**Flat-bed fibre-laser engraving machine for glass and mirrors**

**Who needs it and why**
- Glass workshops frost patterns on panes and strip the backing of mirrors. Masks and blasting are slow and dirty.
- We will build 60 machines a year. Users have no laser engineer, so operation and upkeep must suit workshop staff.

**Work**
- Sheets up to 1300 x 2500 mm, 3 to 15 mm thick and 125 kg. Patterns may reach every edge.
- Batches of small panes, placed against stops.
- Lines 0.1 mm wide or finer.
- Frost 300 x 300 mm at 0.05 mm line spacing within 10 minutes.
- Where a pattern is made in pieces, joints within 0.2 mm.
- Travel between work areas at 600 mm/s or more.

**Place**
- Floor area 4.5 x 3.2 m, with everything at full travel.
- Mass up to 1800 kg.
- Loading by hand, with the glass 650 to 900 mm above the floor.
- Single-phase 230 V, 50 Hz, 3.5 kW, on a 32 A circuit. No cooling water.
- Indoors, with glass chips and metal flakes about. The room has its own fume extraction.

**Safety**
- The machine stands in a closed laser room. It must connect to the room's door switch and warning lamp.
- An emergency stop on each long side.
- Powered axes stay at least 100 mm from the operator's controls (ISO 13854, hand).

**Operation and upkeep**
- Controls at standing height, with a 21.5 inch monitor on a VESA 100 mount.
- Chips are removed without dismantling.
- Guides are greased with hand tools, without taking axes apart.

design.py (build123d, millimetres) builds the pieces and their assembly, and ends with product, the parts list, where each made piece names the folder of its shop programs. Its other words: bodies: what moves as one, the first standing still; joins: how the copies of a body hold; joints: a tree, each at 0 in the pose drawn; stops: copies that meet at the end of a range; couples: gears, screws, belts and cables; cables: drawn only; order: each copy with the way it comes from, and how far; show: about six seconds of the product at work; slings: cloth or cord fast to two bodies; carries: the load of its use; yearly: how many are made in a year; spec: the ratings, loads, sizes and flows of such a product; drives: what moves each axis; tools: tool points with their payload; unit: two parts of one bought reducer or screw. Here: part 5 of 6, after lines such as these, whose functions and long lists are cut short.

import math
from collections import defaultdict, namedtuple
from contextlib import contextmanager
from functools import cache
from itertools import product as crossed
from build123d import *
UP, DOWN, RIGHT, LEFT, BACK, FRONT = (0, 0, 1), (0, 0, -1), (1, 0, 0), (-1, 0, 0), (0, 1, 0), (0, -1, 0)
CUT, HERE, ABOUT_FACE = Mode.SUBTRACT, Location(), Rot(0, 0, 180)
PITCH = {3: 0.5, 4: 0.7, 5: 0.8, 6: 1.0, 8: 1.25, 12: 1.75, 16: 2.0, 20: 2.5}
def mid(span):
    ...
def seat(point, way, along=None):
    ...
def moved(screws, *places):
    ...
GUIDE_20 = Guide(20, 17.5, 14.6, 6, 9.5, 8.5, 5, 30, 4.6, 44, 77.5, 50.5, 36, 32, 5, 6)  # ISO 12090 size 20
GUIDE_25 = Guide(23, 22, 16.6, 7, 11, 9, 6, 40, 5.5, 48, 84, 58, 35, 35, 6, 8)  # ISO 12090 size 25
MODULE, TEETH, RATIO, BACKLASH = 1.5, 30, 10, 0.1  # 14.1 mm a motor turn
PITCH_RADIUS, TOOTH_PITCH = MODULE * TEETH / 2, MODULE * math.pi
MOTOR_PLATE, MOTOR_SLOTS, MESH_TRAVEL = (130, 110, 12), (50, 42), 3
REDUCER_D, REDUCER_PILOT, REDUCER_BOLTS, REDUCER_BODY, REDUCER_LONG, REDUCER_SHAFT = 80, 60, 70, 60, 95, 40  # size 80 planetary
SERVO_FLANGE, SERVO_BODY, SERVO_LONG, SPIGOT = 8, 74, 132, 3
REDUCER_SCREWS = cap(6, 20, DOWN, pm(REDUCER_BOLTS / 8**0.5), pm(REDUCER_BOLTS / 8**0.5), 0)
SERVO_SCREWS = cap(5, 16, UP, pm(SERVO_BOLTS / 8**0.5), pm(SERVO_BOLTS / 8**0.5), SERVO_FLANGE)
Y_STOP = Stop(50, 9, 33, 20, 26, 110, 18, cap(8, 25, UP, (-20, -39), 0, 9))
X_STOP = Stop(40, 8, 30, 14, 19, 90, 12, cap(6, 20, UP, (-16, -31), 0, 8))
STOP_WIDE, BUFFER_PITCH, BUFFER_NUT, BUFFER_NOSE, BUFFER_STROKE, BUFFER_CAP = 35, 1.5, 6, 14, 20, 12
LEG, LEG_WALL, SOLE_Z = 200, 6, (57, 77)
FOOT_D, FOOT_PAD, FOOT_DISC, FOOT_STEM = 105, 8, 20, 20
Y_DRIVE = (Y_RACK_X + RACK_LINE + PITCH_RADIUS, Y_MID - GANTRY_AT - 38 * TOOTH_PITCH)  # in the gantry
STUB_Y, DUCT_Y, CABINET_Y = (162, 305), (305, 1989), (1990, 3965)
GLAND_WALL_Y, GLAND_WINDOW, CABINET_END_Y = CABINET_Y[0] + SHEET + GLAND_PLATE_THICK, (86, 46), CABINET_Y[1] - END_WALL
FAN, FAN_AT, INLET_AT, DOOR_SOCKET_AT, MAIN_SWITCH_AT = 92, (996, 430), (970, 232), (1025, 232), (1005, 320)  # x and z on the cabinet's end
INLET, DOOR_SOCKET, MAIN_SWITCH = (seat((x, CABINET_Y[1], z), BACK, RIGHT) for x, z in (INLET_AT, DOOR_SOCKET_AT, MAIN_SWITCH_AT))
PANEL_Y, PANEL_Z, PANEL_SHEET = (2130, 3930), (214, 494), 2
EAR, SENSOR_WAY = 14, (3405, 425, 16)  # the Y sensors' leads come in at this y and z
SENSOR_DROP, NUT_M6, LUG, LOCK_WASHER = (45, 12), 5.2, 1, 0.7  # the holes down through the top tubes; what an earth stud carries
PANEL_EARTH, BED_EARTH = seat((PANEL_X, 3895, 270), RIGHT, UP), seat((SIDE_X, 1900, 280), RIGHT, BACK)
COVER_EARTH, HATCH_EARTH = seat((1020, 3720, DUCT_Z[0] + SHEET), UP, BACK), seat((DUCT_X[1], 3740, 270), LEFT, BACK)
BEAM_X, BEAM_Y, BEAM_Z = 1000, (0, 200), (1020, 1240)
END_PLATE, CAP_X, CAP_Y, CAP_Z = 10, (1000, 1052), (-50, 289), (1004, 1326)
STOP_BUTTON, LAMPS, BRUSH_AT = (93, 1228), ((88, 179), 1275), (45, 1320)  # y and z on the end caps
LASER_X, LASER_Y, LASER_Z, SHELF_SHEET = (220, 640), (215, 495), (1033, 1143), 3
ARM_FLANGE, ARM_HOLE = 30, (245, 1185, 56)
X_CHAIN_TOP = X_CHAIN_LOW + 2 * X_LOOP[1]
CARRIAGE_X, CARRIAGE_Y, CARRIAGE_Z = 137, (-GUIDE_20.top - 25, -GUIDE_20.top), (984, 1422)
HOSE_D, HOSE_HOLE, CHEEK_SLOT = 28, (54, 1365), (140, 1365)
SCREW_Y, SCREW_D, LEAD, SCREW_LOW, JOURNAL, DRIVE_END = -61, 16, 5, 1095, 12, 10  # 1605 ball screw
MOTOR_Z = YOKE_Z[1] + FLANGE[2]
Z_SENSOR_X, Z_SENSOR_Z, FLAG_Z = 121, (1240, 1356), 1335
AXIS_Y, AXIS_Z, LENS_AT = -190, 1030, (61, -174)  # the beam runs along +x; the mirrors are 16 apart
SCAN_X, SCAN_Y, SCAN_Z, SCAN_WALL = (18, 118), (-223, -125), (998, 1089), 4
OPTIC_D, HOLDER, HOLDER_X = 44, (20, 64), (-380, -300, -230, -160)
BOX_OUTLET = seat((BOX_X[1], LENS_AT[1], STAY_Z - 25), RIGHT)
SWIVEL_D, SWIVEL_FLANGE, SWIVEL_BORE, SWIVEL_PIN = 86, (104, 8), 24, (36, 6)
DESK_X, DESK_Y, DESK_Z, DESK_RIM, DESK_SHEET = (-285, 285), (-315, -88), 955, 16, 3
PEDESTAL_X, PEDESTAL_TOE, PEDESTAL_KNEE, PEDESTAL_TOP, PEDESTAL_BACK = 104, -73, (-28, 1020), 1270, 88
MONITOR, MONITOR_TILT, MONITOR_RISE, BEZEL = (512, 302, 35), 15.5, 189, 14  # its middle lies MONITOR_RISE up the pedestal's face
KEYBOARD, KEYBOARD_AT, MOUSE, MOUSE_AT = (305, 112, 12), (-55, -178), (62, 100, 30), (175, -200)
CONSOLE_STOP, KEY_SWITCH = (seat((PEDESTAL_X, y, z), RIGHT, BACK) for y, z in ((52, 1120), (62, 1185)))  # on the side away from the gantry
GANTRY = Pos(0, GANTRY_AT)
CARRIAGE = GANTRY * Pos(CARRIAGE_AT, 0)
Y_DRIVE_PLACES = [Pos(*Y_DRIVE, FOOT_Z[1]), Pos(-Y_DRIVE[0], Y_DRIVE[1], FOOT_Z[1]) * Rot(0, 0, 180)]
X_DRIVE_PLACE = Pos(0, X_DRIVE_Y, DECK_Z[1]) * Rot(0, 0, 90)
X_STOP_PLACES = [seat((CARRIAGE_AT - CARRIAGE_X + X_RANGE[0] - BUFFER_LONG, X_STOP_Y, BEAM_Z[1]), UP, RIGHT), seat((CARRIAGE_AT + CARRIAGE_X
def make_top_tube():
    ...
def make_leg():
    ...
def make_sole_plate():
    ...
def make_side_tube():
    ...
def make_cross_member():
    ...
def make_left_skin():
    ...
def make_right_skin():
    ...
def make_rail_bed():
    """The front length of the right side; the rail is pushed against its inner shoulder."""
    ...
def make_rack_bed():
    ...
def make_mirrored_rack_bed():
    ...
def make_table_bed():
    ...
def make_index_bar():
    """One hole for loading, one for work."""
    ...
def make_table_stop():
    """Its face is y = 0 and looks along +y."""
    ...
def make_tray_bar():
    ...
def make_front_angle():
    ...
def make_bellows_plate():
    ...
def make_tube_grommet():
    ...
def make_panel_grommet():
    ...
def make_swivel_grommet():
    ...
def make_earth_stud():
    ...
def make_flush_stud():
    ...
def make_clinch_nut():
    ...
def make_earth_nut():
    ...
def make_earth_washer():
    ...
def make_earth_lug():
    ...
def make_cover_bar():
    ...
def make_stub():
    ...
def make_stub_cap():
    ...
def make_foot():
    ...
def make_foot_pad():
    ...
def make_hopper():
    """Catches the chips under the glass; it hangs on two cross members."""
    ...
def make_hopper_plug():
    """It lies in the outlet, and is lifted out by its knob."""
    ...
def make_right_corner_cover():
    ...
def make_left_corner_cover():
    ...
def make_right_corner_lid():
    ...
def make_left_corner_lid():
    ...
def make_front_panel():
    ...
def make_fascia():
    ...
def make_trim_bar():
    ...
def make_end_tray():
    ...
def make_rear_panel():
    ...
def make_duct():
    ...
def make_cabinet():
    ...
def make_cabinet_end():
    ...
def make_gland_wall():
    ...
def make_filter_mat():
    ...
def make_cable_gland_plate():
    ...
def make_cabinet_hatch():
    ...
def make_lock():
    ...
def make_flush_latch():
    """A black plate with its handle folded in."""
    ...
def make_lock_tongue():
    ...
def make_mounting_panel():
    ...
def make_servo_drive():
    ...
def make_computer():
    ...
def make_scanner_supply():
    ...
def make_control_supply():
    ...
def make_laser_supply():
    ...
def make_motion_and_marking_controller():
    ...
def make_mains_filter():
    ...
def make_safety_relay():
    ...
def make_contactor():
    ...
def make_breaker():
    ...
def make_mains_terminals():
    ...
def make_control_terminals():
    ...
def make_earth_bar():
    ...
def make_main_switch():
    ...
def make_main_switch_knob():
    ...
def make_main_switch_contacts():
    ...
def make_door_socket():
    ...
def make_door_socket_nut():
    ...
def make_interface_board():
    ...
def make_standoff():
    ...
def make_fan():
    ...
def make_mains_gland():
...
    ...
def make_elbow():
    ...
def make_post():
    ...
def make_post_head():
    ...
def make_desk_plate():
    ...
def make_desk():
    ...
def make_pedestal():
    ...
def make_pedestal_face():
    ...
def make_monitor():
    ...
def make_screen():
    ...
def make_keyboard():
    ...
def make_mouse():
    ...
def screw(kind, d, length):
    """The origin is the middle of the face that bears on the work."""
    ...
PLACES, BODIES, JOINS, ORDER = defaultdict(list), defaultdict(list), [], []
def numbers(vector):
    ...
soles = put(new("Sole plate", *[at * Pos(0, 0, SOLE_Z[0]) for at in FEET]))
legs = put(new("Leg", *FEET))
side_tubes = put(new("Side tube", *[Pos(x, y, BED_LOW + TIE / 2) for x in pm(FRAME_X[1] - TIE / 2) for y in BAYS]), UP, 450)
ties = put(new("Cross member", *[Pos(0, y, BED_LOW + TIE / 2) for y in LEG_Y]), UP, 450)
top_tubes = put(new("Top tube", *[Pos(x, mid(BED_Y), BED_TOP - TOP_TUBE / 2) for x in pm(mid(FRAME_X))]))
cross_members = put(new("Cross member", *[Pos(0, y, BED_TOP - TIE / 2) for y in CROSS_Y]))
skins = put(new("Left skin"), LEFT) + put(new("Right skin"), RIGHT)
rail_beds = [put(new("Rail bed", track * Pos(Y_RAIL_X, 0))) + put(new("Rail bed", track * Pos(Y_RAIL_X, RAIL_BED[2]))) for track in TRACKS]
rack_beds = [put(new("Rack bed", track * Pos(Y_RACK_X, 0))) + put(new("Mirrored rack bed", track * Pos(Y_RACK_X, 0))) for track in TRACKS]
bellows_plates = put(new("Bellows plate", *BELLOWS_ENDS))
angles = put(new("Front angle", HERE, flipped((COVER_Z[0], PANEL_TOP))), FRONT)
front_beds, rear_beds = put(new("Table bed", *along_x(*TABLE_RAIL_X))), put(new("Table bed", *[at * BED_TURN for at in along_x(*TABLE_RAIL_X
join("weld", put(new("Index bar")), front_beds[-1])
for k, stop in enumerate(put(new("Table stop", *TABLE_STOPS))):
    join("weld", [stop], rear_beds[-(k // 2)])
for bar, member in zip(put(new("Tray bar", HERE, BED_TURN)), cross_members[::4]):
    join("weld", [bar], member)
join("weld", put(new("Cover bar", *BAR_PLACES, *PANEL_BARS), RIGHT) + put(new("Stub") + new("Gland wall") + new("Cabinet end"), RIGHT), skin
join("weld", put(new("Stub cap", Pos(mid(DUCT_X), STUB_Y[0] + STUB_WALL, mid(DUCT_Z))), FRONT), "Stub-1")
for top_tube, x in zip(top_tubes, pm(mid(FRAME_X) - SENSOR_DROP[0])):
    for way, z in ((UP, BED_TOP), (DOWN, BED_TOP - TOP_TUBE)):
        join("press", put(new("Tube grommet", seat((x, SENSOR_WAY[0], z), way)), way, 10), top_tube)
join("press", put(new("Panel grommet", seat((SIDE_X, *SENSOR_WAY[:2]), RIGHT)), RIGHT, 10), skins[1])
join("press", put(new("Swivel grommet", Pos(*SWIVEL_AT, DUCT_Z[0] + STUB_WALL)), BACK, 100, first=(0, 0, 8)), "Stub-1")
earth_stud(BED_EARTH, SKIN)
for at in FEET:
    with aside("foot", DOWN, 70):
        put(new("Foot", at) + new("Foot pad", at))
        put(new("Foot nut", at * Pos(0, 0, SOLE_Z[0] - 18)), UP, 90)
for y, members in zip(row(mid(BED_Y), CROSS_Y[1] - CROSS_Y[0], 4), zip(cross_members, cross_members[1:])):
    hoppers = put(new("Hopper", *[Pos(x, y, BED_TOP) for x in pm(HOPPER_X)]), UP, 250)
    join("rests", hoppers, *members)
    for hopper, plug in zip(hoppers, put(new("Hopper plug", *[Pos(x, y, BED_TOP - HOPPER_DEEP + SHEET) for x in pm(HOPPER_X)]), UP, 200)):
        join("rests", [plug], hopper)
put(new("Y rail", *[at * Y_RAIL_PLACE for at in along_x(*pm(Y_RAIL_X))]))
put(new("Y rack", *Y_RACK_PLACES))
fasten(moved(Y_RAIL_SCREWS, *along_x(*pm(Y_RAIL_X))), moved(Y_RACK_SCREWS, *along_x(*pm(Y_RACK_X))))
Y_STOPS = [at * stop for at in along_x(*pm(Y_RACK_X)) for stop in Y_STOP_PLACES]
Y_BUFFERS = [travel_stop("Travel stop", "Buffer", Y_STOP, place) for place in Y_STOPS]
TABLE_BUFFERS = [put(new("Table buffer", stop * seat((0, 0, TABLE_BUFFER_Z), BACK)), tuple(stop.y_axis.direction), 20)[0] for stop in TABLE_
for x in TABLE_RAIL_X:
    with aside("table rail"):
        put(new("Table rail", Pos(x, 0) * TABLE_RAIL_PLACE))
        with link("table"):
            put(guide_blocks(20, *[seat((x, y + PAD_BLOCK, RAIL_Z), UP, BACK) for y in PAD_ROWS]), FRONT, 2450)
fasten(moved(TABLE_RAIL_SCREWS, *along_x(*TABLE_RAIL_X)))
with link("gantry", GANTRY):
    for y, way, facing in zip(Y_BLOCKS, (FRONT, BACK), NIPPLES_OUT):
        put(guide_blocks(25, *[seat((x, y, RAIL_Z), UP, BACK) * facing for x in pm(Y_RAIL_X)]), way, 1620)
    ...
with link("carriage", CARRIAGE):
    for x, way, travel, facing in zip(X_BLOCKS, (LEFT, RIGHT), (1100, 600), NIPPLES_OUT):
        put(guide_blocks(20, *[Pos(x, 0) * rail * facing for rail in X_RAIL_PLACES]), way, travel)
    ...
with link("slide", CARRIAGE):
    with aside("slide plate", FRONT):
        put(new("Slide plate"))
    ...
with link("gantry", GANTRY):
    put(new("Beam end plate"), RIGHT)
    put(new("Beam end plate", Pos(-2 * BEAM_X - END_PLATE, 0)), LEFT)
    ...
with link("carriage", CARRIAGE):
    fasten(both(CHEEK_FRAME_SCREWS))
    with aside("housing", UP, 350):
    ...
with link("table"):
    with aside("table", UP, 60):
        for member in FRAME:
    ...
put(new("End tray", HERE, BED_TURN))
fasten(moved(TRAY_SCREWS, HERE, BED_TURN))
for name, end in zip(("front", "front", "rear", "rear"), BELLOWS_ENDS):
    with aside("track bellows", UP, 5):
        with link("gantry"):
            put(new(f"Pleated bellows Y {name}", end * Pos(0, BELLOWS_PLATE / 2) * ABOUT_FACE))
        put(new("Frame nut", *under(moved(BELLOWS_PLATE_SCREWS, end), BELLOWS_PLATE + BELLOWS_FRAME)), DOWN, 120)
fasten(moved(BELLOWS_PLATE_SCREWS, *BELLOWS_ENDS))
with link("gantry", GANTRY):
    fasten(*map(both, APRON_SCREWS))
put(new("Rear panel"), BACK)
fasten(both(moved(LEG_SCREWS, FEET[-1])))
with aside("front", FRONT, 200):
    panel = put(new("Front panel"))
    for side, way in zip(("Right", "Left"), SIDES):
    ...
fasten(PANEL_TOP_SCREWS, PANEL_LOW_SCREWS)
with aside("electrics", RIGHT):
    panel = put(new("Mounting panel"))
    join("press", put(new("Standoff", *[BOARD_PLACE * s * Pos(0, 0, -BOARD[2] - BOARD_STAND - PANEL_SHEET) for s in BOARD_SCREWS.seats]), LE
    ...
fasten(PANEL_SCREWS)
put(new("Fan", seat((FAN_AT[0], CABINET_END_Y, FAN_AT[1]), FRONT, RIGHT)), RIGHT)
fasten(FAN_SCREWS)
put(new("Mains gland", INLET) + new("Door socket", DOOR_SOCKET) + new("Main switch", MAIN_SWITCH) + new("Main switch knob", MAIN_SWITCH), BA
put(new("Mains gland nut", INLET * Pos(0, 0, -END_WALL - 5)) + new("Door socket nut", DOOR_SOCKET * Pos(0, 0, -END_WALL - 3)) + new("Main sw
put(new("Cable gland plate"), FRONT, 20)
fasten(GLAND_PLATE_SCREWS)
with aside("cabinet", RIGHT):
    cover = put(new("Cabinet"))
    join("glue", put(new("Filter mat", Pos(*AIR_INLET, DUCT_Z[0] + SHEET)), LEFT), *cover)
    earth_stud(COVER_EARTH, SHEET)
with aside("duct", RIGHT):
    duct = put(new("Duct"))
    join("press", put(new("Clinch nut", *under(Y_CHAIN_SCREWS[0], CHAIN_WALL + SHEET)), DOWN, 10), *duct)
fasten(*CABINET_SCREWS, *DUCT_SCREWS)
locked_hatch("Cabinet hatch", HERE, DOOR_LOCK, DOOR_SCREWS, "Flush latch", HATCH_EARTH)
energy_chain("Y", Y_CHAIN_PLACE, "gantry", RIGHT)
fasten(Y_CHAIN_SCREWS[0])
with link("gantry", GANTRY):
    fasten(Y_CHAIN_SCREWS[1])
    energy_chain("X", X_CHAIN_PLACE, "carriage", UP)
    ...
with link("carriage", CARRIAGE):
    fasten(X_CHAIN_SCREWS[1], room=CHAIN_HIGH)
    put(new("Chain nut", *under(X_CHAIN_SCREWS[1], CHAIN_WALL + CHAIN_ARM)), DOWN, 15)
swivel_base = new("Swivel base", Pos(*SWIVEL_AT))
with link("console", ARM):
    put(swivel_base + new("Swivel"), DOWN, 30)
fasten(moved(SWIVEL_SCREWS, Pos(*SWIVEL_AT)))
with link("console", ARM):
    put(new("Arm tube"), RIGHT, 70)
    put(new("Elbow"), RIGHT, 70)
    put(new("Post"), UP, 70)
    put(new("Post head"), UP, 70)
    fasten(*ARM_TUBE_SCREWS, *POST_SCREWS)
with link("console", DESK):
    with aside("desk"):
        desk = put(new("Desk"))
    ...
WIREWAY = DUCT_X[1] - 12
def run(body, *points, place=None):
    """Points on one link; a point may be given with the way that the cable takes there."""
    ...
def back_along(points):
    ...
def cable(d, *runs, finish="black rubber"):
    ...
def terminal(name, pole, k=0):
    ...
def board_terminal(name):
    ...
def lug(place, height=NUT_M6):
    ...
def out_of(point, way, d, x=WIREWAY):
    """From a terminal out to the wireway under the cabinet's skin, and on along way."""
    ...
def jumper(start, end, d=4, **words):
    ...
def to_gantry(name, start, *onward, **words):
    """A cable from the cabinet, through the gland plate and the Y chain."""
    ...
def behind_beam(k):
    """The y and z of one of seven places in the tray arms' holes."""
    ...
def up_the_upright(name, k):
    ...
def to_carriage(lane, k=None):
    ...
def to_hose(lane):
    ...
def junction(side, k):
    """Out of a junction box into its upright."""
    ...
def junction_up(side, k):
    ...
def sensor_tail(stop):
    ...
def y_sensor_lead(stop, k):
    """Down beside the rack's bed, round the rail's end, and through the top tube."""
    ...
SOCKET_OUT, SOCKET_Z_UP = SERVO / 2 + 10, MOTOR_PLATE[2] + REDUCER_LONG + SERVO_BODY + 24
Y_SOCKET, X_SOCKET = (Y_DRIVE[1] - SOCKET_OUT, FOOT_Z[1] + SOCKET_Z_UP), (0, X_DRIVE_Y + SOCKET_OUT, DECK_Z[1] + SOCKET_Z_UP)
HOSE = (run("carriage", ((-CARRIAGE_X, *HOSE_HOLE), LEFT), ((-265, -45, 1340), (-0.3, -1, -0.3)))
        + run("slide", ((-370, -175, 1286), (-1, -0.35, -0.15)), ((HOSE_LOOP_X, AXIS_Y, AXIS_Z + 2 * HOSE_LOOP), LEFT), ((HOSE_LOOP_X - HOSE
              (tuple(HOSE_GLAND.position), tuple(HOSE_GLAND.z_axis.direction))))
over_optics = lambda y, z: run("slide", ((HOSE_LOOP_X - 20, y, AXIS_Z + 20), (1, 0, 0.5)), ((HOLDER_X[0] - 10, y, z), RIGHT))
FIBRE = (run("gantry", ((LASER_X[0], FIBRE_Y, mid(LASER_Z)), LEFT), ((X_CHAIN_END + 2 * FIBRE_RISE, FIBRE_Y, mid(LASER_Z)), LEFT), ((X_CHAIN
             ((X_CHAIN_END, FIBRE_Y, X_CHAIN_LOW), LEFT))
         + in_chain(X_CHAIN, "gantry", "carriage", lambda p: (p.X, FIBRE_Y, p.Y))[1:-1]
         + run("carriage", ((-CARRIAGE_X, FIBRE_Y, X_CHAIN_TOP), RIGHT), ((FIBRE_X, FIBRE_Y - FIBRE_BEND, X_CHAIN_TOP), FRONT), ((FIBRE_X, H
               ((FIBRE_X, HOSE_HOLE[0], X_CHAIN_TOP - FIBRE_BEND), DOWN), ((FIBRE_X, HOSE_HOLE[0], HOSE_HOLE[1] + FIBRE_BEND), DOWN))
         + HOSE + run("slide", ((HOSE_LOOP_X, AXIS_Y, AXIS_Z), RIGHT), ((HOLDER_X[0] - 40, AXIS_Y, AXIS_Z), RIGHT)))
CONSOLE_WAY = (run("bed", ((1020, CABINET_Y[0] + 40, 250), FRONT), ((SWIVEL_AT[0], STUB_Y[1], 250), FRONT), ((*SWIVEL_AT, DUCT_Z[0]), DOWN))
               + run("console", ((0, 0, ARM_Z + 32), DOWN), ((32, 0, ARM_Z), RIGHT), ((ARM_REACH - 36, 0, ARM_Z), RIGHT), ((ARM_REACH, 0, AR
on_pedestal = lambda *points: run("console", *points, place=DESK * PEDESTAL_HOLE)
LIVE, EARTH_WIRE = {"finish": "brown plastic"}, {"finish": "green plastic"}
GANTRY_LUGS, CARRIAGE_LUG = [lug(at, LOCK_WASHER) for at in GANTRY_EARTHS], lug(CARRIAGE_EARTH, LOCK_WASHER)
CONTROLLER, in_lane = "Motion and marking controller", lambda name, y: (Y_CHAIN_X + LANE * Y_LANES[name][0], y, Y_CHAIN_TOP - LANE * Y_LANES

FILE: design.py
behind = lambda place, depth, x=0, y=0: tuple((place * Pos(x, y, -depth)).position)
POINTER_TOP, SCAN_PLUG = (HOLDER_X[3] + 21, AXIS_Y, AXIS_Z + 45), (SCAN_X[0] - 26, LENS_AT[1], SCAN_Z[1] - 14)
OUT_OF_BOX = run("slide", *[(tuple((Pos(x, 0) * BOX_OUTLET).position), RIGHT) for x in (-30, 8)], (SCAN_PLUG, RIGHT))
CABLES = [
    to_gantry("Y right", terminal("Servo drive", 0, 0), run("gantry", (in_lane("Y right", 190), BACK), ((Y_DRIVE[0], *Y_SOCKET), BACK))),
    to_gantry("Y left", terminal("Servo drive", 0, 1), up_the_upright("Y left", 0),
              run("gantry", ((-Y_DRIVE[0] + 70, *behind_beam(0)), LEFT), ((-Y_DRIVE[0], ARM_HOLE[0], 1100), DOWN), ((-Y_DRIVE[0], Y_SOCKET[0] - 60, Y_SOCKET[1] + 60), DOWN), ((-Y_DRIVE[0], *Y_SOCKET), BACK))),
    to_gantry("X", terminal("Servo drive", 0, 2), up_the_upright("X", 1), to_carriage(1.75, 1), run("carriage", ((0, 335, 1545), (0.3, -0.6, -0.7)), (X_SOCKET, FRONT))),
    to_gantry("Z", terminal("Servo drive", 0, 3), up_the_upright("Z", 2), to_carriage(0.8, 2),
              run("carriage", ((30, 260, X_CHAIN_TOP), FRONT), ((0, SCREW_Y + SOCKET_OUT, MOTOR_Z + SERVO_BODY + 24), FRONT))),
    to_gantry("laser supply", terminal("Laser supply", 0), up_the_upright("laser supply", 5), run("gantry", ((LASER_X[1], LASER_Y[0] + 60, mid(LASER_Z)), LEFT))),
    to_gantry("laser control", terminal(CONTROLLER, 2), up_the_upright("laser control", 6), run("gantry", ((LASER_X[1], LASER_Y[0] + 90, mid(LASER_Z)), LEFT)), finish="grey plastic"),
    to_gantry("scanner", terminal(CONTROLLER, 0), up_the_upright("scanner", 3), to_carriage(0, 3), to_hose(0), HOSE, over_optics(LENS_AT[1], BOX_OUTLET.position.Z), OUT_OF_BOX),
    to_gantry("pointer", terminal(CONTROLLER, 1), up_the_upright("pointer", 3.5), to_carriage(-0.5, 3.5), to_hose(-0.5), HOSE, over_optics(AXIS_Y - 10, POINTER_TOP[2] + 25),
              run("slide", ((POINTER_TOP[0] - 25, AXIS_Y, POINTER_TOP[2] + 25), RIGHT), (POINTER_TOP, DOWN))),
    to_gantry("signals", board_terminal("Gantry"), run("gantry", (in_lane("signals", 170), BACK), ((900, 255, 900), LEFT)), back_along(junction(1, 4))),
    cable(7, FIBRE, finish="yellow plastic"),
    cable(HOSE_D, HOSE),
    cable(4, junction_up(1, 7), run("gantry", ((760, *behind_beam(4)), LEFT), ((-760, *behind_beam(4)), LEFT)), back_along(junction_up(-1, 7))),
    *[cable(4, junction_up(-1, k), run("gantry", ((-BEAM_X + 40, ARM_HOLE[0] - 8 + 4 * k, ARM_HOLE[1]), LEFT), ((-BEAM_X - 8, ARM_HOLE[0] - 8 + 4 * k, ARM_HOLE[1]), LEFT),
                                       ((-BEAM_X - 26, ARM_HOLE[0] - 14 + 4 * k, ARM_HOLE[1] + 20), (0, -0.5, 1)), (end, FRONT)))
      for k, end in enumerate([(-CAP_X[1] + 26, STOP_BUTTON[0] + 15, STOP_BUTTON[1]), *[(-CAP_X[1] + 20, y + 8, LAMPS[1]) for y in LAMPS[0]]])],
    *[cable(3, run("gantry", (tuple(sensor_tail(stop)), (side, 0, 0)), ((stop.position.X - side * 40, 80, BEAM_Z[1] + 10), (side, 0.3, 0)), ((stop.position.X + side * 60, 130, BEAM_Z[1] + 8), BACK),
                   ((stop.position.X + side * 60, BEAM_Y[1], BEAM_Z[1] + 8), BACK), ((stop.position.X + side * 60, BEAM_Y[1] + 20, BEAM_Z[1] - 15), DOWN)), back_along(junction_up(side, 5)))
      for side, stop in zip((-1, 1), X_STOP_PLACES)],
    *[cable(3, junction_up(1, k), run("gantry", ((740, *behind_beam(6)), LEFT)), to_carriage(-2, 6),
            run("carriage", ((60, 250, 1590), (0.5, -1, -0.3)), ((100, 20, 1440), FRONT), ((Z_SENSOR_X - 6, CARRIAGE_Y[0] + 2, CARRIAGE_Z[1] + 12), FRONT), ((Z_SENSOR_X, CARRIAGE_Y[0] - 12, CARRIAGE_Z[1] - 5), DOWN),
                *[((CARRIAGE_X - 3, CARRIAGE_Y[0] - 4, level), DOWN) for level in (Z_SENSOR_Z[1] + 22, z + 55) if k == 0], ((Z_SENSOR_X, CARRIAGE_Y[0] - 9, z + 18), DOWN))) for k, z in enumerate(Z_SENSOR_Z)],
    *[y_sensor_lead(stop, k) for k, stop in enumerate(Y_STOPS)],
    cable(7, out_of(terminal("Computer", 0), FRONT, 7), CONSOLE_WAY, on_pedestal(((0, 0, -12), UP), ((0, 0, 2), UP), ((0, 25, 26), BACK), ((0, MONITOR_RISE - 20 - MONITOR[1] / 2, 26), BACK)), finish="#1c3f94 plastic"),
    cable(4, out_of(terminal("Control terminals", 0), FRONT, 4), CONSOLE_WAY, on_pedestal(((-6, 3, -12), UP), ((-6, 3, 2), UP), ((-18, 25, 26), BACK), ((-18, MONITOR_RISE - 20 - MONITOR[1] / 2, 26), BACK))),
    *[cable(3, run("console", ((at[0], at[1] + long / 2, DESK_Z + 9), BACK), ((at[0] / 2 + 20, PEDESTAL_TOE - 20, DESK_Z + 30), (0, 0.3, 1))), on_pedestal(((side * 6, -4, 10), DOWN), ((side * 6, -4, -8), DOWN)),
            back_along(CONSOLE_WAY), back_along(out_of(terminal("Computer", 2 + side), FRONT, 3))) for side, at, long in ((-1, KEYBOARD_AT, KEYBOARD[1]), (1, MOUSE_AT, MOUSE[1]))],
    cable(5, out_of(board_terminal("Console"), FRONT, 5), CONSOLE_WAY, run("console", ((20, CONSOLE_STOP.position.Y - 10, 1060), UP), (behind(CONSOLE_STOP, 36, y=-10), RIGHT)), finish="grey plastic"),
    cable(4, run("console", (behind(CONSOLE_STOP, 36, y=10), LEFT), (behind(KEY_SWITCH, 60, y=-32), UP), (behind(KEY_SWITCH, 36, y=-10), RIGHT)), finish="grey plastic"),
    cable(5, out_of(board_terminal("Room door"), BACK, 5), run("bed", ((WIREWAY - 12, 3800, 440), BACK), ((WIREWAY - 12, 3870, 300), DOWN), (behind(DOOR_SOCKET, 14), BACK)), finish="grey plastic"),
    cable(10, run("bed", (behind(INLET, -60), FRONT), (behind(INLET, 15), FRONT), (behind(MAIN_SWITCH, 40, y=24), UP))),
    cable(5, run("bed", (behind(MAIN_SWITCH, 40, y=-24), UP), ((WIREWAY - 10, 3890, 405), UP), (terminal("Breaker", 1), LEFT)), **LIVE),
    *[jumper(terminal(*start), terminal(*end), 5, **LIVE) for start, end in (
        (("Breaker", 0), ("Mains filter", 4)), (("Mains filter", 0), ("Mains terminals", 9)), (("Mains terminals", 8), ("Control supply", 6)), (("Mains terminals", 7), ("Scanner supply", 5)),
        (("Mains terminals", 6), ("Contactor", 3, 1)), (("Contactor", 0, 1), ("Contactor", 3, 0)), (("Contactor", 0, 0), ("Mains terminals", 5)), (("Mains terminals", 4), ("Laser supply", 8)),
        *[(("Mains terminals", k), ("Servo drive", 9, k)) for k in range(4)])],
    cable(4, run("bed", (behind(INLET, 5), FRONT), (behind(INLET, 25), FRONT), ((1000, 3885, 280), UP), ((995, 3870, 337), (0, -0.5, 1)), (terminal("Earth bar", 13), LEFT)), **EARTH_WIRE),
    *[jumper(terminal("Earth bar", pole), end, **EARTH_WIRE) for pole, end in (
        (12, lug(PANEL_EARTH)), (11, terminal("Mains filter", 2)), (6, terminal("Laser supply", 6)), (5, terminal("Control supply", 4)), (4, terminal("Scanner supply", 3)),
        *[(k, terminal("Servo drive", 7, k)) for k in range(4)])],
    cable(4, out_of(terminal("Earth bar", 10), DOWN, 4, WIREWAY - 25), run("bed", ((1020, 3800, 220), (0, -1, -1)), (lug(COVER_EARTH), DOWN)), **EARTH_WIRE),
    cable(4, out_of(terminal("Earth bar", 9), DOWN, 4, WIREWAY - 25), run("bed", ((1025, 3790, 270), (0, -1, -0.5)), (lug(HATCH_EARTH), RIGHT)), **EARTH_WIRE),
    cable(4, out_of(terminal("Earth bar", 8), FRONT, 4), run("bed", ((WIREWAY, PANEL_Y[0], 290), FRONT), ((990, CABINET_Y[0], 280), (-0.5, -1, 0)), (lug(BED_EARTH), FRONT)), **EARTH_WIRE),
    to_gantry("earth", terminal("Earth bar", 7), run("gantry", (in_lane("earth", 90), BACK), (GANTRY_LUGS[0], DOWN)), **EARTH_WIRE),
    cable(4, run("gantry", (GANTRY_LUGS[1], UP)), up_the_upright("earth", 5)[1:], to_carriage(-1.5, 5), run("carriage", ((-95, 280, 1570), (0, -1, -0.5)), ((-95, 170, 1420), (0, -0.5, -1)), (CARRIAGE_LUG, DOWN)), **EARTH_WIRE),
    *[jumper(terminal("Control terminals", pole), end) for pole, end in (
        (7, terminal("Control supply", 0)), (1, terminal("Computer", 5)), (2, terminal(CONTROLLER, 11)), (3, board_terminal("Supply")), (4, terminal("Safety relay", 0)))],
    cable(3, out_of(terminal("Control terminals", 5), BACK, 3), run("bed", ((WIREWAY, 3860, FAN_AT[1] + 45), BACK), ((FAN_AT[0] + 30, CABINET_END_Y - 25, FAN_AT[1] + 42), BACK))),
    jumper(terminal("Scanner supply", 0), terminal(CONTROLLER, 3)), jumper(terminal("Computer", 4), terminal(CONTROLLER, 4)),
    *[jumper(terminal("Servo drive", 5, k), terminal("Servo drive", 4, k + 1) if k < 3 else terminal(CONTROLLER, 5), finish="grey plastic") for k in range(4)],
    *[jumper(terminal("Servo drive", 3, k), terminal("Servo drive", 2, k + 1) if k < 3 else terminal("Safety relay", 2), finish="yellow plastic") for k in range(4)],
    *[jumper(terminal("Safety relay", pole), end, finish="yellow plastic") for pole, end in (
        (1, board_terminal("Safety relay")), (3, terminal(CONTROLLER, 8)), (4, terminal("Contactor", 1, 0)), (5, terminal("Contactor", 1, 1)))],
    jumper(board_terminal("Z brake"), terminal("Servo drive", 1, 3)), jumper(board_terminal("Controller"), terminal(CONTROLLER, 9)),
]

if __name__ == "__main__":
    assembly = Compound(children=[
        *[at * make_pleated_bellows_x_left() for at in PLACES["Pleated bellows X left"]],  # Pleated bellows X left
        *[at * make_pleated_bellows_x_right() for at in PLACES["Pleated bellows X right"]],  # Pleated bellows X right
        *[at * make_pleated_bellows_y_front() for at in PLACES["Pleated bellows Y front"]],  # Pleated bellows Y front
        *[at * make_pleated_bellows_y_rear() for at in PLACES["Pleated bellows Y rear"]],  # Pleated bellows Y rear
        *[at * make_energy_chain_y() for at in PLACES["Energy chain Y"]],  # Energy chain Y
        *[at * make_energy_chain_y_pivots() for at in PLACES["Energy chain Y pivots"]],  # Energy chain Y pivots
        *[at * make_energy_chain_x() for at in PLACES["Energy chain X"]],  # Energy chain X
        *[at * make_energy_chain_x_pivots() for at in PLACES["Energy chain X pivots"]],  # Energy chain X pivots
        *[at * make_sole_plate() for at in PLACES["Sole plate"]],  # Sole plate
        *[at * make_leg() for at in PLACES["Leg"]],  # Leg
        *[at * make_side_tube() for at in PLACES["Side tube"]],  # Side tube
        *[at * make_cross_member() for at in PLACES["Cross member"]],  # Cross member
        *[at * make_top_tube() for at in PLACES["Top tube"]],  # Top tube
        *[at * make_left_skin() for at in PLACES["Left skin"]],  # Left skin
        *[at * make_right_skin() for at in PLACES["Right skin"]],  # Right skin
        *[at * make_rail_bed() for at in PLACES["Rail bed"]],  # Rail bed
        *[at * make_rack_bed() for at in PLACES["Rack bed"]],  # Rack bed
        *[at * make_mirrored_rack_bed() for at in PLACES["Mirrored rack bed"]],  # Mirrored rack bed
        *[at * make_bellows_plate() for at in PLACES["Bellows plate"]],  # Bellows plate
        *[at * make_front_angle() for at in PLACES["Front angle"]],  # Front angle
        *[at * make_table_bed() for at in PLACES["Table bed"]],  # Table bed
        *[at * make_index_bar() for at in PLACES["Index bar"]],  # Index bar
        *[at * make_table_stop() for at in PLACES["Table stop"]],  # Table stop
        *[at * make_tray_bar() for at in PLACES["Tray bar"]],  # Tray bar
        *[at * make_cover_bar() for at in PLACES["Cover bar"]],  # Cover bar
        *[at * make_stub() for at in PLACES["Stub"]],  # Stub
        *[at * make_stub_cap() for at in PLACES["Stub cap"]],  # Stub cap
        *[at * make_gland_wall() for at in PLACES["Gland wall"]],  # Gland wall
        *[at * make_cabinet_end() for at in PLACES["Cabinet end"]],  # Cabinet end
        *[at * make_tube_grommet() for at in PLACES["Tube grommet"]],  # Tube grommet
        *[at * make_panel_grommet() for at in PLACES["Panel grommet"]],  # Panel grommet
        *[at * make_swivel_grommet() for at in PLACES["Swivel grommet"]],  # Swivel grommet
        *[at * make_earth_stud() for at in PLACES["Earth stud"]],  # Earth stud
        *[at * make_earth_nut() for at in PLACES["Earth nut"]],  # Earth nut
        *[at * make_earth_lug() for at in PLACES["Earth lug"]],  # Earth lug
        *[at * make_earth_washer() for at in PLACES["Earth washer"]],  # Earth washer
        *[at * make_foot() for at in PLACES["Foot"]],  # Foot
        *[at * make_foot_pad() for at in PLACES["Foot pad"]],  # Foot pad
        *[at * make_foot_nut() for at in PLACES["Foot nut"]],  # Foot nut
        *[at * make_hopper() for at in PLACES["Hopper"]],  # Hopper
        *[at * make_hopper_plug() for at in PLACES["Hopper plug"]],  # Hopper plug
        *[at * make_y_rail() for at in PLACES["Y rail"]],  # Y rail
        *[at * make_y_rack() for at in PLACES["Y rack"]],  # Y rack
        *[at * make_travel_stop() for at in PLACES["Travel stop"]],  # Travel stop
        *[at * make_buffer() for at in PLACES["Buffer"]],  # Buffer
        *[at * make_buffer_nut() for at in PLACES["Buffer nut"]],  # Buffer nut
        *[at * make_carriage_stop() for at in PLACES["Carriage stop"]],  # Carriage stop
        *[at * make_carriage_buffer() for at in PLACES["Carriage buffer"]],  # Carriage buffer
        *[at * make_carriage_buffer_nut() for at in PLACES["Carriage buffer nut"]],  # Carriage buffer nut
        *[at * make_table_buffer() for at in PLACES["Table buffer"]],  # Table buffer
        *[at * make_sensor_riser() for at in PLACES["Sensor riser"]],  # Sensor riser
        *[at * make_limit_sensor() for at in PLACES["Limit sensor"]],  # Limit sensor
        *[at * make_table_rail() for at in PLACES["Table rail"]],  # Table rail
        *[at * make_guide_block_20() for at in PLACES["Guide block 20"]],  # Guide block 20
        *[at * make_wiper_20() for at in PLACES["Wiper 20"]],  # Wiper 20
        *[at * make_guide_block_25() for at in PLACES["Guide block 25"]],  # Guide block 25
        *[at * make_wiper_25() for at in PLACES["Wiper 25"]],  # Wiper 25
        *[at * make_foot_plate() for at in PLACES["Foot plate"]],  # Foot plate
        *[at * make_left_foot_plate() for at in PLACES["Left foot plate"]],  # Left foot plate
        *[at * make_chain_post() for at in PLACES["Chain post"]],  # Chain post
        *[at * make_column() for at in PLACES["Column"]],  # Column
        *[at * make_apron() for at in PLACES["Apron"]],  # Apron
        *[at * make_head_plate() for at in PLACES["Head plate"]],  # Head plate
        *[at * make_left_head_plate() for at in PLACES["Left head plate"]],  # Left head plate
        *[at * make_beam_dowel() for at in PLACES["Beam dowel"]],  # Beam dowel
        *[at * make_beam() for at in PLACES["Beam"]],  # Beam
        *[at * make_motor_plate() for at in PLACES["Motor plate"]],  # Motor plate
        *[at * make_reducer() for at in PLACES["Reducer"]],  # Reducer
        *[at * make_reducer_output() for at in PLACES["Reducer output"]],  # Reducer output
        *[at * make_reducer_input() for at in PLACES["Reducer input"]],  # Reducer input
        *[at * make_key() for at in PLACES["Key"]],  # Key
        *[at * make_pinion() for at in PLACES["Pinion"]],  # Pinion
        *[at * make_servo_frame() for at in PLACES["Servo frame"]],  # Servo frame
        *[at * make_servo_cap() for at in PLACES["Servo cap"]],  # Servo cap
        *[at * make_servo_rotor() for at in PLACES["Servo rotor"]],  # Servo rotor
        *[at * make_washer_m8() for at in PLACES["Washer M8"]],  # Washer M8
        *[at * make_right_pinion_guard() for at in PLACES["Right pinion guard"]],  # Right pinion guard
        *[at * make_right_upright_cover() for at in PLACES["Right upright cover"]],  # Right upright cover
        *[at * make_skirt() for at in PLACES["Skirt"]],  # Skirt
        *[at * make_junction_box() for at in PLACES["Junction box"]],  # Junction box
        *[at * make_junction_hood() for at in PLACES["Junction hood"]],  # Junction hood
        *[at * make_right_outer_panel() for at in PLACES["Right outer panel"]],  # Right outer panel
        *[at * make_upright_hatch() for at in PLACES["Upright hatch"]],  # Upright hatch
        *[at * make_lock() for at in PLACES["Lock"]],  # Lock
        *[at * make_lock_tongue() for at in PLACES["Lock tongue"]],  # Lock tongue
        *[at * make_left_pinion_guard() for at in PLACES["Left pinion guard"]],  # Left pinion guard
        *[at * make_left_upright_cover() for at in PLACES["Left upright cover"]],  # Left upright cover
        *[at * make_left_outer_panel() for at in PLACES["Left outer panel"]],  # Left outer panel
        *[at * make_x_rail() for at in PLACES["X rail"]],  # X rail
        *[at * make_x_rack() for at in PLACES["X rack"]],  # X rack
        *[at * make_laser_shelf() for at in PLACES["Laser shelf"]],  # Laser shelf
        *[at * make_laser_source() for at in PLACES["Laser source"]],  # Laser source
        *[at * make_tray_arm() for at in PLACES["Tray arm"]],  # Tray arm
        *[at * make_chain_tray() for at in PLACES["Chain tray"]],  # Chain tray
        *[at * make_frame_nut() for at in PLACES["Frame nut"]],  # Frame nut
        *[at * make_deck() for at in PLACES["Deck"]],  # Deck
        *[at * make_cheek() for at in PLACES["Cheek"]],  # Cheek
        *[at * make_chain_arm() for at in PLACES["Chain arm"]],  # Chain arm
        *[at * make_chain_nut() for at in PLACES["Chain nut"]],  # Chain nut
        *[at * make_clinch_nut() for at in PLACES["Clinch nut"]],  # Clinch nut
        *[at * make_carriage_plate() for at in PLACES["Carriage plate"]],  # Carriage plate
        *[at * make_z_rail() for at in PLACES["Z rail"]],  # Z rail
        *[at * make_ball_nut() for at in PLACES["Ball nut"]],  # Ball nut
        *[at * make_ball_screw() for at in PLACES["Ball screw"]],  # Ball screw
        *[at * make_nut_block() for at in PLACES["Nut block"]],  # Nut block
        *[at * make_screw_yoke() for at in PLACES["Screw yoke"]],  # Screw yoke
        *[at * make_bearing_outer_ring() for at in PLACES["Bearing outer ring"]],  # Bearing outer ring
        *[at * make_bearing_inner_ring() for at in PLACES["Bearing inner ring"]],  # Bearing inner ring
        *[at * make_bearing_cap() for at in PLACES["Bearing cap"]],  # Bearing cap
        *[at * make_bearing_nut() for at in PLACES["Bearing nut"]],  # Bearing nut
        *[at * make_motor_flange() for at in PLACES["Motor flange"]],  # Motor flange
        *[at * make_screw_hub() for at in PLACES["Screw hub"]],  # Screw hub
        *[at * make_spider() for at in PLACES["Spider"]],  # Spider
        *[at * make_motor_hub() for at in PLACES["Motor hub"]],  # Motor hub
        *[at * make_servo_frame() for at in PLACES["Z servo frame"]],  # Z servo frame
        *[at * make_servo_cap() for at in PLACES["Z servo cap"]],  # Z servo cap
        *[at * make_servo_rotor() for at in PLACES["Z servo rotor"]],  # Z servo rotor
        *[at * make_top_stop() for at in PLACES["Top stop"]],  # Top stop
        *[at * make_low_stop() for at in PLACES["Low stop"]],  # Low stop
        *[at * make_z_sensor() for at in PLACES["Z sensor"]],  # Z sensor
        *[at * make_slide_plate() for at in PLACES["Slide plate"]],  # Slide plate
        *[at * make_sensor_flag() for at in PLACES["Sensor flag"]],  # Sensor flag
        *[at * make_bench_dowel() for at in PLACES["Bench dowel"]],  # Bench dowel
        *[at * make_optical_bench() for at in PLACES["Optical bench"]],  # Optical bench
        *[at * make_box_bar() for at in PLACES["Box bar"]],  # Box bar
        *[at * make_box_back() for at in PLACES["Box back"]],  # Box back
        *[at * make_optics_holder() for at in PLACES["Optics holder"]],  # Optics holder
        *[at * make_output_head() for at in PLACES["Output head"]],  # Output head
        *[at * make_beam_expander() for at in PLACES["Beam expander"]],  # Beam expander
        *[at * make_red_pointer() for at in PLACES["Red pointer"]],  # Red pointer
        *[at * make_tube_mount() for at in PLACES["Tube mount"]],  # Tube mount
        *[at * make_beam_tube() for at in PLACES["Beam tube"]],  # Beam tube
        *[at * make_clocking_pin() for at in PLACES["Clocking pin"]],  # Clocking pin
        *[at * make_scan_head() for at in PLACES["Scan head"]],  # Scan head
        *[at * make_scanner_board() for at in PLACES["Scanner board"]],  # Scanner board
        *[at * make_galvanometer() for at in PLACES["Galvanometer"]],  # Galvanometer
        *[at * make_scan_mirror() for at in PLACES["Scan mirror"]],  # Scan mirror
        *[at * make_stay_post() for at in PLACES["Stay post"]],  # Stay post
        *[at * make_head_stay() for at in PLACES["Head stay"]],  # Head stay
        *[at * make_field_lens() for at in PLACES["Field lens"]],  # Field lens
        *[at * make_lens_glass() for at in PLACES["Lens glass"]],  # Lens glass
        *[at * make_optics_box() for at in PLACES["Optics box"]],  # Optics box
        *[at * make_hose_gland() for at in PLACES["Hose gland"]],  # Hose gland
        *[at * make_hose_gland_cap() for at in PLACES["Hose gland cap"]],  # Hose gland cap
        *[at * make_beam_end_plate() for at in PLACES["Beam end plate"]],  # Beam end plate
        *[at * make_right_end_cap() for at in PLACES["Right end cap"]],  # Right end cap
        *[at * make_brush_clip() for at in PLACES["Brush clip"]],  # Brush clip
        *[at * make_brush_handle() for at in PLACES["Brush handle"]],  # Brush handle
        *[at * make_brush_ferrule() for at in PLACES["Brush ferrule"]],  # Brush ferrule
        *[at * make_brush_bristles() for at in PLACES["Brush bristles"]],  # Brush bristles
        *[at * make_left_end_cap() for at in PLACES["Left end cap"]],  # Left end cap
        *[at * make_stop_button() for at in PLACES["Stop button"]],  # Stop button
        *[at * make_stop_button_head() for at in PLACES["Stop button head"]],  # Stop button head
        *[at * make_stop_button_ring() for at in PLACES["Stop button ring"]],  # Stop button ring
        *[at * make_key_switch() for at in PLACES["Key switch"]],  # Key switch
        *[at * make_stop_button_contacts() for at in PLACES["Key switch contacts"]],  # Key switch contacts
        *[at * make_lit_button() for at in PLACES["Start button"]],  # Start button
        *[at * make_lit_button() for at in PLACES["Reset button"]],  # Reset button
        *[at * make_stop_button_contacts() for at in PLACES["Stop button contacts"]],  # Stop button contacts
        *[at * make_lit_button_nut() for at in PLACES["Lit button nut"]],  # Lit button nut
        *[at * make_left_housing() for at in PLACES["Left housing"]],  # Left housing
        *[at * make_right_housing() for at in PLACES["Right housing"]],  # Right housing
        *[at * make_housing_face() for at in PLACES["Housing face"]],  # Housing face
        *[at * make_chain_box() for at in PLACES["Chain box"]],  # Chain box
        *[at * make_housing_hatch() for at in PLACES["Housing hatch"]],  # Housing hatch
        *[at * make_bearer() for at in PLACES["Bearer"]],  # Bearer
        *[at * make_slot_nut() for at in PLACES["Slot nut"]],  # Slot nut
        *[at * make_rung() for at in PLACES["Rung"]],  # Rung
        *[at * make_spacer_rail() for at in PLACES["Spacer rail"]],  # Spacer rail
        *[at * make_stub_rail() for at in PLACES["Stub rail"]],  # Stub rail
        *[at * make_end_rail() for at in PLACES["End rail"]],  # End rail
        *[at * make_corner_bracket() for at in PLACES["Corner bracket"]],  # Corner bracket
        *[at * make_table_pad() for at in PLACES["Table pad"]],  # Table pad
        *[at * make_index_plunger() for at in PLACES["Index plunger"]],  # Index plunger
        *[at * make_index_pin() for at in PLACES["Index pin"]],  # Index pin
        *[at * make_washer_m6() for at in PLACES["Washer M6"]],  # Washer M6
        *[at * make_side_fence() for at in PLACES["Side fence"]],  # Side fence
        *[at * make_profile_cap() for at in PLACES["Profile cap"]],  # Profile cap
        *[at * make_cross_fence() for at in PLACES["Cross fence"]],  # Cross fence
        *[at * make_strap() for at in PLACES["Strap"]],  # Strap
        *[at * make_peg() for at in PLACES["Peg"]],  # Peg
        *[at * make_end_tray() for at in PLACES["End tray"]],  # End tray
        *[at * make_rear_panel() for at in PLACES["Rear panel"]],  # Rear panel
        *[at * make_front_panel() for at in PLACES["Front panel"]],  # Front panel
        *[at * make_right_corner_cover() for at in PLACES["Right corner cover"]],  # Right corner cover
        *[at * make_right_corner_lid() for at in PLACES["Right corner lid"]],  # Right corner lid
        *[at * make_left_corner_cover() for at in PLACES["Left corner cover"]],  # Left corner cover
        *[at * make_left_corner_lid() for at in PLACES["Left corner lid"]],  # Left corner lid
        *[at * make_fascia() for at in PLACES["Fascia"]],  # Fascia
        *[at * make_trim_bar() for at in PLACES["Trim bar"]],  # Trim bar
        *[at * make_mounting_panel() for at in PLACES["Mounting panel"]],  # Mounting panel
        *[at * make_standoff() for at in PLACES["Standoff"]],  # Standoff
        *[at * make_servo_drive() for at in PLACES["Servo drive"]],  # Servo drive
        *[at * make_computer() for at in PLACES["Computer"]],  # Computer
        *[at * make_scanner_supply() for at in PLACES["Scanner supply"]],  # Scanner supply
        *[at * make_motion_and_marking_controller() for at in PLACES["Motion and marking controller"]],  # Motion and marking controller
        *[at * make_control_supply() for at in PLACES["Control supply"]],  # Control supply
        *[at * make_laser_supply() for at in PLACES["Laser supply"]],  # Laser supply
        *[at * make_mains_filter() for at in PLACES["Mains filter"]],  # Mains filter
        *[at * make_safety_relay() for at in PLACES["Safety relay"]],  # Safety relay
        *[at * make_contactor() for at in PLACES["Contactor"]],  # Contactor
        *[at * make_breaker() for at in PLACES["Breaker"]],  # Breaker
        *[at * make_mains_terminals() for at in PLACES["Mains terminals"]],  # Mains terminals
        *[at * make_control_terminals() for at in PLACES["Control terminals"]],  # Control terminals
        *[at * make_earth_bar() for at in PLACES["Earth bar"]],  # Earth bar
        *[at * make_main_switch() for at in PLACES["Main switch"]],  # Main switch
        *[at * make_main_switch_knob() for at in PLACES["Main switch knob"]],  # Main switch knob
        *[at * make_main_switch_contacts() for at in PLACES["Main switch contacts"]],  # Main switch contacts
        *[at * make_door_socket() for at in PLACES["Door socket"]],  # Door socket
        *[at * make_door_socket_nut() for at in PLACES["Door socket nut"]],  # Door socket nut
        *[at * make_interface_board() for at in PLACES["Interface board"]],  # Interface board
        *[at * make_cabinet() for at in PLACES["Cabinet"]],  # Cabinet
        *[at * make_fan() for at in PLACES["Fan"]],  # Fan
        *[at * make_mains_gland() for at in PLACES["Mains gland"]],  # Mains gland
        *[at * make_mains_gland_nut() for at in PLACES["Mains gland nut"]],  # Mains gland nut
        *[at * make_cable_gland_plate() for at in PLACES["Cable gland plate"]],  # Cable gland plate
        *[at * make_duct() for at in PLACES["Duct"]],  # Duct
        *[at * make_cabinet_hatch() for at in PLACES["Cabinet hatch"]],  # Cabinet hatch
        *[at * make_flush_latch() for at in PLACES["Flush latch"]],  # Flush latch
        *[at * make_flush_stud() for at in PLACES["Flush stud"]],  # Flush stud
        *[at * make_filter_mat() for at in PLACES["Filter mat"]],  # Filter mat
        *[at * make_cable_outlet() for at in PLACES["Cable outlet"]],  # Cable outlet
        *[at * make_swivel_base() for at in PLACES["Swivel base"]],  # Swivel base
        *[at * make_swivel() for at in PLACES["Swivel"]],  # Swivel
        *[at * make_arm_tube() for at in PLACES["Arm tube"]],  # Arm tube
        *[at * make_elbow() for at in PLACES["Elbow"]],  # Elbow
        *[at * make_post() for at in PLACES["Post"]],  # Post
        *[at * make_post_head() for at in PLACES["Post head"]],  # Post head
        *[at * make_desk() for at in PLACES["Desk"]],  # Desk
        *[at * make_desk_plate() for at in PLACES["Desk plate"]],  # Desk plate
        *[at * make_pedestal() for at in PLACES["Pedestal"]],  # Pedestal
        *[at * make_pedestal_face() for at in PLACES["Pedestal face"]],  # Pedestal face
        *[at * make_monitor() for at in PLACES["Monitor"]],  # Monitor
        *[at * make_screen() for at in PLACES["Screen"]],  # Screen
        *[at * make_keyboard() for at in PLACES["Keyboard"]],  # Keyboard
        *[at * make_mouse() for at in PLACES["Mouse"]],  # Mouse
        *[at * screw("Button screw", 4, 8) for at in PLACES["Button screw M4x8"]],  # Button screw M4x8
        *[at * screw("Button screw", 4, 10) for at in PLACES["Button screw M4x10"]],  # Button screw M4x10
        *[at * screw("Button screw", 4, 12) for at in PLACES["Button screw M4x12"]],  # Button screw M4x12
        *[at * screw("Button screw", 5, 10) for at in PLACES["Button screw M5x10"]],  # Button screw M5x10
        *[at * screw("Button screw", 5, 16) for at in PLACES["Button screw M5x16"]],  # Button screw M5x16
        *[at * screw("Button screw", 6, 10) for at in PLACES["Button screw M6x10"]],  # Button screw M6x10
        *[at * screw("Button screw", 6, 12) for at in PLACES["Button screw M6x12"]],  # Button screw M6x12
        *[at * screw("Cap screw", 3, 6) for at in PLACES["Cap screw M3x6"]],  # Cap screw M3x6
        *[at * screw("Cap screw", 3, 20) for at in PLACES["Cap screw M3x20"]],  # Cap screw M3x20
        *[at * screw("Cap screw", 3, 25) for at in PLACES["Cap screw M3x25"]],  # Cap screw M3x25
        *[at * screw("Cap screw", 4, 10) for at in PLACES["Cap screw M4x10"]],  # Cap screw M4x10
        *[at * screw("Cap screw", 4, 16) for at in PLACES["Cap screw M4x16"]],  # Cap screw M4x16
        *[at * screw("Cap screw", 4, 25) for at in PLACES["Cap screw M4x25"]],  # Cap screw M4x25
        *[at * screw("Cap screw", 4, 40) for at in PLACES["Cap screw M4x40"]],  # Cap screw M4x40
        *[at * screw("Cap screw", 5, 12) for at in PLACES["Cap screw M5x12"]],  # Cap screw M5x12
        *[at * screw("Cap screw", 5, 16) for at in PLACES["Cap screw M5x16"]],  # Cap screw M5x16
        *[at * screw("Cap screw", 5, 20) for at in PLACES["Cap screw M5x20"]],  # Cap screw M5x20
        *[at * screw("Cap screw", 5, 25) for at in PLACES["Cap screw M5x25"]],  # Cap screw M5x25
        *[at * screw("Cap screw", 5, 30) for at in PLACES["Cap screw M5x30"]],  # Cap screw M5x30
        *[at * screw("Cap screw", 5, 35) for at in PLACES["Cap screw M5x35"]],  # Cap screw M5x35
        *[at * screw("Cap screw", 6, 12) for at in PLACES["Cap screw M6x12"]],  # Cap screw M6x12
        *[at * screw("Cap screw", 6, 16) for at in PLACES["Cap screw M6x16"]],  # Cap screw M6x16
        *[at * screw("Cap screw", 6, 20) for at in PLACES["Cap screw M6x20"]],  # Cap screw M6x20
        *[at * screw("Cap screw", 6, 22) for at in PLACES["Cap screw M6x22"]],  # Cap screw M6x22
        *[at * screw("Cap screw", 6, 25) for at in PLACES["Cap screw M6x25"]],  # Cap screw M6x25
        *[at * screw("Cap screw", 6, 30) for at in PLACES["Cap screw M6x30"]],  # Cap screw M6x30
        *[at * screw("Cap screw", 6, 35) for at in PLACES["Cap screw M6x35"]],  # Cap screw M6x35
        *[at * screw("Cap screw", 6, 45) for at in PLACES["Cap screw M6x45"]],  # Cap screw M6x45
        *[at * screw("Cap screw", 8, 25) for at in PLACES["Cap screw M8x25"]],  # Cap screw M8x25
        *[at * screw("Cap screw", 8, 30) for at in PLACES["Cap screw M8x30"]],  # Cap screw M8x30
        *[at * screw("Cap screw", 16, 25) for at in PLACES["Cap screw M16x25"]],  # Cap screw M16x25
        *[at * screw("Set screw", 6, 6) for at in PLACES["Set screw M6x6"]],  # Set screw M6x6
        *[at * screw("Set screw", 6, 10) for at in PLACES["Set screw M6x10"]],  # Set screw M6x10
        *[at * screw("Tapping screw", 4.2, 9.5) for at in PLACES["Tapping screw 4.2x9.5"]],  # Tapping screw 4.2x9.5
        *[at * screw("Tapping screw", 4.2, 13) for at in PLACES["Tapping screw 4.2x13"]],  # Tapping screw 4.2x13
        *[at * screw("Tapping screw", 4.2, 22) for at in PLACES["Tapping screw 4.2x22"]],  # Tapping screw 4.2x22
        *[at * screw("Tapping screw", 4.2, 45) for at in PLACES["Tapping screw 4.2x45"]],  # Tapping screw 4.2x45
    ])


def made(material, finish, *names, **words):
    return {name: {"folder": name.lower().replace(" ", "_"), "material": material, "finish": finish, **words} for name in names}


def unit(title, material, finish, grams, *threads, **words):
    return {"bought": title, "material": material, "finish": finish, "grams": grams, **({"threads": [t for group in threads for t in group]} if threads else {}), **words}


def thread(d, span, male=False, pitch=None, place=HERE):
    start, end = (numbers((place * Pos(0, 0, z)).position) for z in span)
    return [{"male": male, "d": d, "pitch": pitch or PITCH[d], "from": start, "to": end}]


def tapped(screws, grip, past=0):
    """The holes that these screws enter behind work of that thickness."""
    return [t for place in screws.seats for t in thread(screws.d, (-grip, -screws.length - past), place=place)]


def servo_set(name, title, *grams):
    return {f"{name} {part}": unit(title, material, finish, g) for (part, material, finish), g in zip((("frame", ALU, "aluminium"), ("cap", "PBT-GF30", BLACK), ("rotor", STEEL, "steel")), grams)}


def guide_set(number, guide, grams):
    title = f"ball guide block, size {number}, with wipers"
    return {f"Guide block {number}": unit(title, STEEL, "steel", grams, tapped(block_screws(guide), 0)), f"Wiper {number}": unit(title, "acetal (POM)", "#c8261c plastic", grams / 60)}


def buffer_thread(stop):
    return thread(stop.thread, (0, -stop.wall), pitch=BUFFER_PITCH, place=seat((0, 0, stop.height), RIGHT))


def buffer_set(name, stop, joules, grams):
    return {name: unit(f"hydraulic shock absorber M{stop.thread} x {BUFFER_PITCH}, {BUFFER_STROKE} stroke, {joules} J", STEEL, "blackened steel", grams, thread(stop.thread, (BUFFER_NOSE, BUFFER_NOSE - stop.body), True, BUFFER_PITCH)),
            f"{name} nut": unit(f"thin nut M{stop.thread} x {BUFFER_PITCH}", MILD, "blackened steel", grams / 16, thread(stop.thread, (0, BUFFER_NUT), pitch=BUFFER_PITCH))}


def standard_screws():
    standards = {"Cap screw": "ISO4762", "Button screw": "ISO7380", "Set screw": "ISO4026", "Tapping screw": "TAPPING"}
    return {name: {"bought": name.replace(kind, standard)} for name in PLACES for kind, standard in standards.items() if name.startswith(kind)}


MILD, COVER, ALU, EXTRUDED, STEEL = "mild steel S235", "steel DC01", "aluminium 6061-T6", "aluminium 6063-T6", "steel C45"
WHITE, BED_GREY, CREAM, BLACK = "#eeedea paint", "#3c3e41 paint", "#e6e1d0 paint", "black plastic"
SCANNER, REDUCER, COUPLING = "scan head with two galvanometer motors, 10 mm aperture, 15 V 3 A", "planetary reducer, size 80, 10:1, with input clamp", "jaw coupling D38, 10 to 19, clamp hubs"
BALL_SCREW, SWIVEL, FOOT = "ball screw 1605 with flanged nut, ends machined", "support-arm swivel 44 x 60 with friction ring", "levelling foot M20, 105"
MONITOR_NAME, BRUSH, LENS = "monitor 21.5 inch 24 V 25 W", "flat dust brush, 50 wide", "F-theta lens 163 mm, 1064 nm, M79 x 1"
STOP, LOCK = "emergency stop button D22, two break contacts", "quarter-turn cam lock D19"
PLUNGER, ISOLATOR, SPLIT_GLAND = "index plunger M16, pin 8, with rest position", "lockable main switch D22, 230 V 32 A", "split hose clamp for D28"
CHAIN_NAMES = {"X": "energy chain 60 x 76 outside, R150, lids that open, with strain-relief end brackets", "Y": "energy chain 60 x 100 outside, R200, lids that open, with strain-relief end brackets"}
ANGULAR_BEARING = "angular-contact ball bearing 7001, 12 x 28 x 8, for mounting in pairs"
PINION_TURN = 180 / (math.pi * PITCH_RADIUS)  # degrees a millimetre
RACK_DRIVES = {"Y right": ("Y", "gantry", GANTRY * Y_DRIVE_PLACES[0], "Y rack-1", 1), "Y left": ("Y", "gantry", GANTRY * Y_DRIVE_PLACES[1], "Y rack-2", -1),
               "X": ("X", "carriage", CARRIAGE * X_DRIVE_PLACE, "X rack-1", -1)}
RACK_FORCE = round(2.4 * RATIO * 0.95 / PITCH_RADIUS * 1000)  # N from one 750 W servo


def joint(name, kind, on, moves, place, way=UP, **words):
    return {"name": name, "type": kind, "on": on, "moves": moves, "at": numbers(place.position), "axis": numbers(way), **words}


product = {
    "name": "Moving-gantry fibre laser for glass and mirrors",
    "yearly": 60,
    "pieces": {
        **made(MILD, BED_GREY, "Top tube", "Leg", "Sole plate", "Side tube", "Cross member", "Left skin", "Right skin", "Rail bed", "Rack bed", "Mirrored rack bed", "Table bed", "Index bar",
               "Table stop", "Tray bar", "Front angle", "Bellows plate", "Cover bar", "Stub", "Stub cap", "Gland wall", "Cabinet end"),
        **made(MILD, WHITE, "Foot plate", "Left foot plate", "Column", "Head plate", "Left head plate", "Apron", "Chain post", "Chain arm", "Laser shelf", "Tray arm", "Desk", "Desk plate"),
        **made(MILD, CREAM, "Arm tube", "Post"),
        **made(COVER, WHITE, "Hopper", "Right corner cover", "Left corner cover", "Right corner lid", "Left corner lid", "Front panel", "End tray", "Duct", "Cabinet", "Cabinet hatch",
               "Right end cap", "Left end cap", "Right upright cover", "Left upright cover", "Right outer panel", "Left outer panel", "Upright hatch", "Right pinion guard",
               "Left pinion guard", "Skirt", "Junction hood", "Chain tray", "Cable outlet", "Left housing", "Right housing", "Housing hatch", "Chain box", "Pedestal", "Pedestal face"),
        **made(COVER, BED_GREY, "Rear panel"),
        **made(COVER, "#8f9191 paint", "Fascia"),
        **made(COVER, "#4a4b4e paint", "Optics box", "Box back"),
        **made(COVER, "#1d211e paint", "Housing face"),
        **made("galvanised steel DX51D", "zinc steel", "Mounting panel"),
        **made(ALU, "#38a7e6 paint", "Trim bar"),
        **made(EXTRUDED, "aluminium", "Beam", *PROFILES, "Box bar"),
        **made(ALU, "aluminium", "Motor plate", "Table pad", "Beam end plate", "Carriage plate", "Deck", "Cheek", "Nut block", "Top stop", "Low stop", "Slide plate", "Optical bench",
               "Optics holder", "Tube mount", "Beam tube", "Stay post", "Sensor riser"),
        **made(ALU, "black paint", "Screw yoke", "Bearing cap", "Motor flange"),
        **made("aluminium 5052-H32", "aluminium", "Head stay", "Strap"),
        **made(MILD, "zinc steel", "Sensor flag"),
        **made(MILD, "zinc steel", "Travel stop", threads=buffer_thread(Y_STOP)), **made(ALU, "aluminium", "Carriage stop", threads=buffer_thread(X_STOP)),
        **made(STEEL, "blackened steel", "Pinion"),
        **made("acetal (POM)", "white plastic", "Peg"),
        **made("FR4", "green", "Interface board"),
        **standard_screws(),
        "Foot nut": {"bought": "ISO4032 M20"}, "Frame nut": {"bought": "ISO4032 M4"}, "Beam dowel": {"bought": "ISO2338 10x26"}, "Bench dowel": {"bought": "ISO2338 8x20"}, "Standoff": {"bought": "STANDOFF M3x10"},
        "Chain nut": {"bought": "ISO4032 M5"}, "Clinch nut": {"bought": "CLINCH M5"}, "Flush stud": {"bought": "STUD M6x16"}, "Clocking pin": {"bought": "ISO2338 3x10"},
        "Washer M6": {"bought": "ISO7089 M6"}, "Washer M8": {"bought": "ISO7089 M8"},
        "Earth stud": {"bought": "ISO4762 M6x16"}, "Earth nut": {"bought": "ISO4032 M6"}, "Earth lug": unit("ring terminal M6 for one 4 mm2 earth wire", "copper", "zinc steel", 3),
        "Earth washer": unit("toothed lock washer DIN 6798 A, M6", "spring steel", "zinc steel", 0.4),

        **{f"{place} grommet": unit(f"push-in cable grommet for a {hole} mm hole", "rubber", "black rubber", hole / 8) for place, hole in (("Tube", SENSOR_DROP[1]), ("Panel", SENSOR_WAY[2]), ("Swivel", SWIVEL_BORE))},
        "Bearing inner ring": unit(ANGULAR_BEARING, "bearing steel 100Cr6", "steel", 6), "Bearing outer ring": unit(ANGULAR_BEARING, "bearing steel 100Cr6", "steel", 15),
        "Foot": unit(FOOT, MILD, "blackened steel", 1250, thread(FOOT_STEM, (SOLE_Z[1] + 40, 36), True)), "Foot pad": unit(FOOT, "rubber", "#d9641e rubber", 90),
        "Y rail": unit("ball guide rail, size 25, 2970 long", STEEL, "steel", 9400), "X rail": unit("ball guide rail, size 20, 1700 long", STEEL, "steel", 3750),
        "Z rail": unit("ball guide rail, size 20, 390 long", STEEL, "steel", 860), "Table rail": unit("ball guide rail, size 20, 3390 long, with caps in its holes", STEEL, "steel", 7450),
        **guide_set(25, GUIDE_25, 510), **guide_set(20, GUIDE_20, 300),
        "Y rack": unit("ground rack, module 1.5, 2680 long", STEEL, "blackened steel", 7900), "X rack": unit("ground rack, module 1.5, 1340 long", STEEL, "blackened steel", 3950),
        "Key": unit("parallel key DIN 6885 A 6 x 6 x 28", STEEL, "steel", 7.5),
        "Reducer": unit(REDUCER, ALU, "aluminium", 1400, tapped(moved(REDUCER_SCREWS, Pos(0, 0, -MOTOR_PLATE[2])), MOTOR_PLATE[2], 2), tapped(moved(SERVO_SCREWS, Pos(0, 0, REDUCER_LONG)), SERVO_FLANGE, 2)),
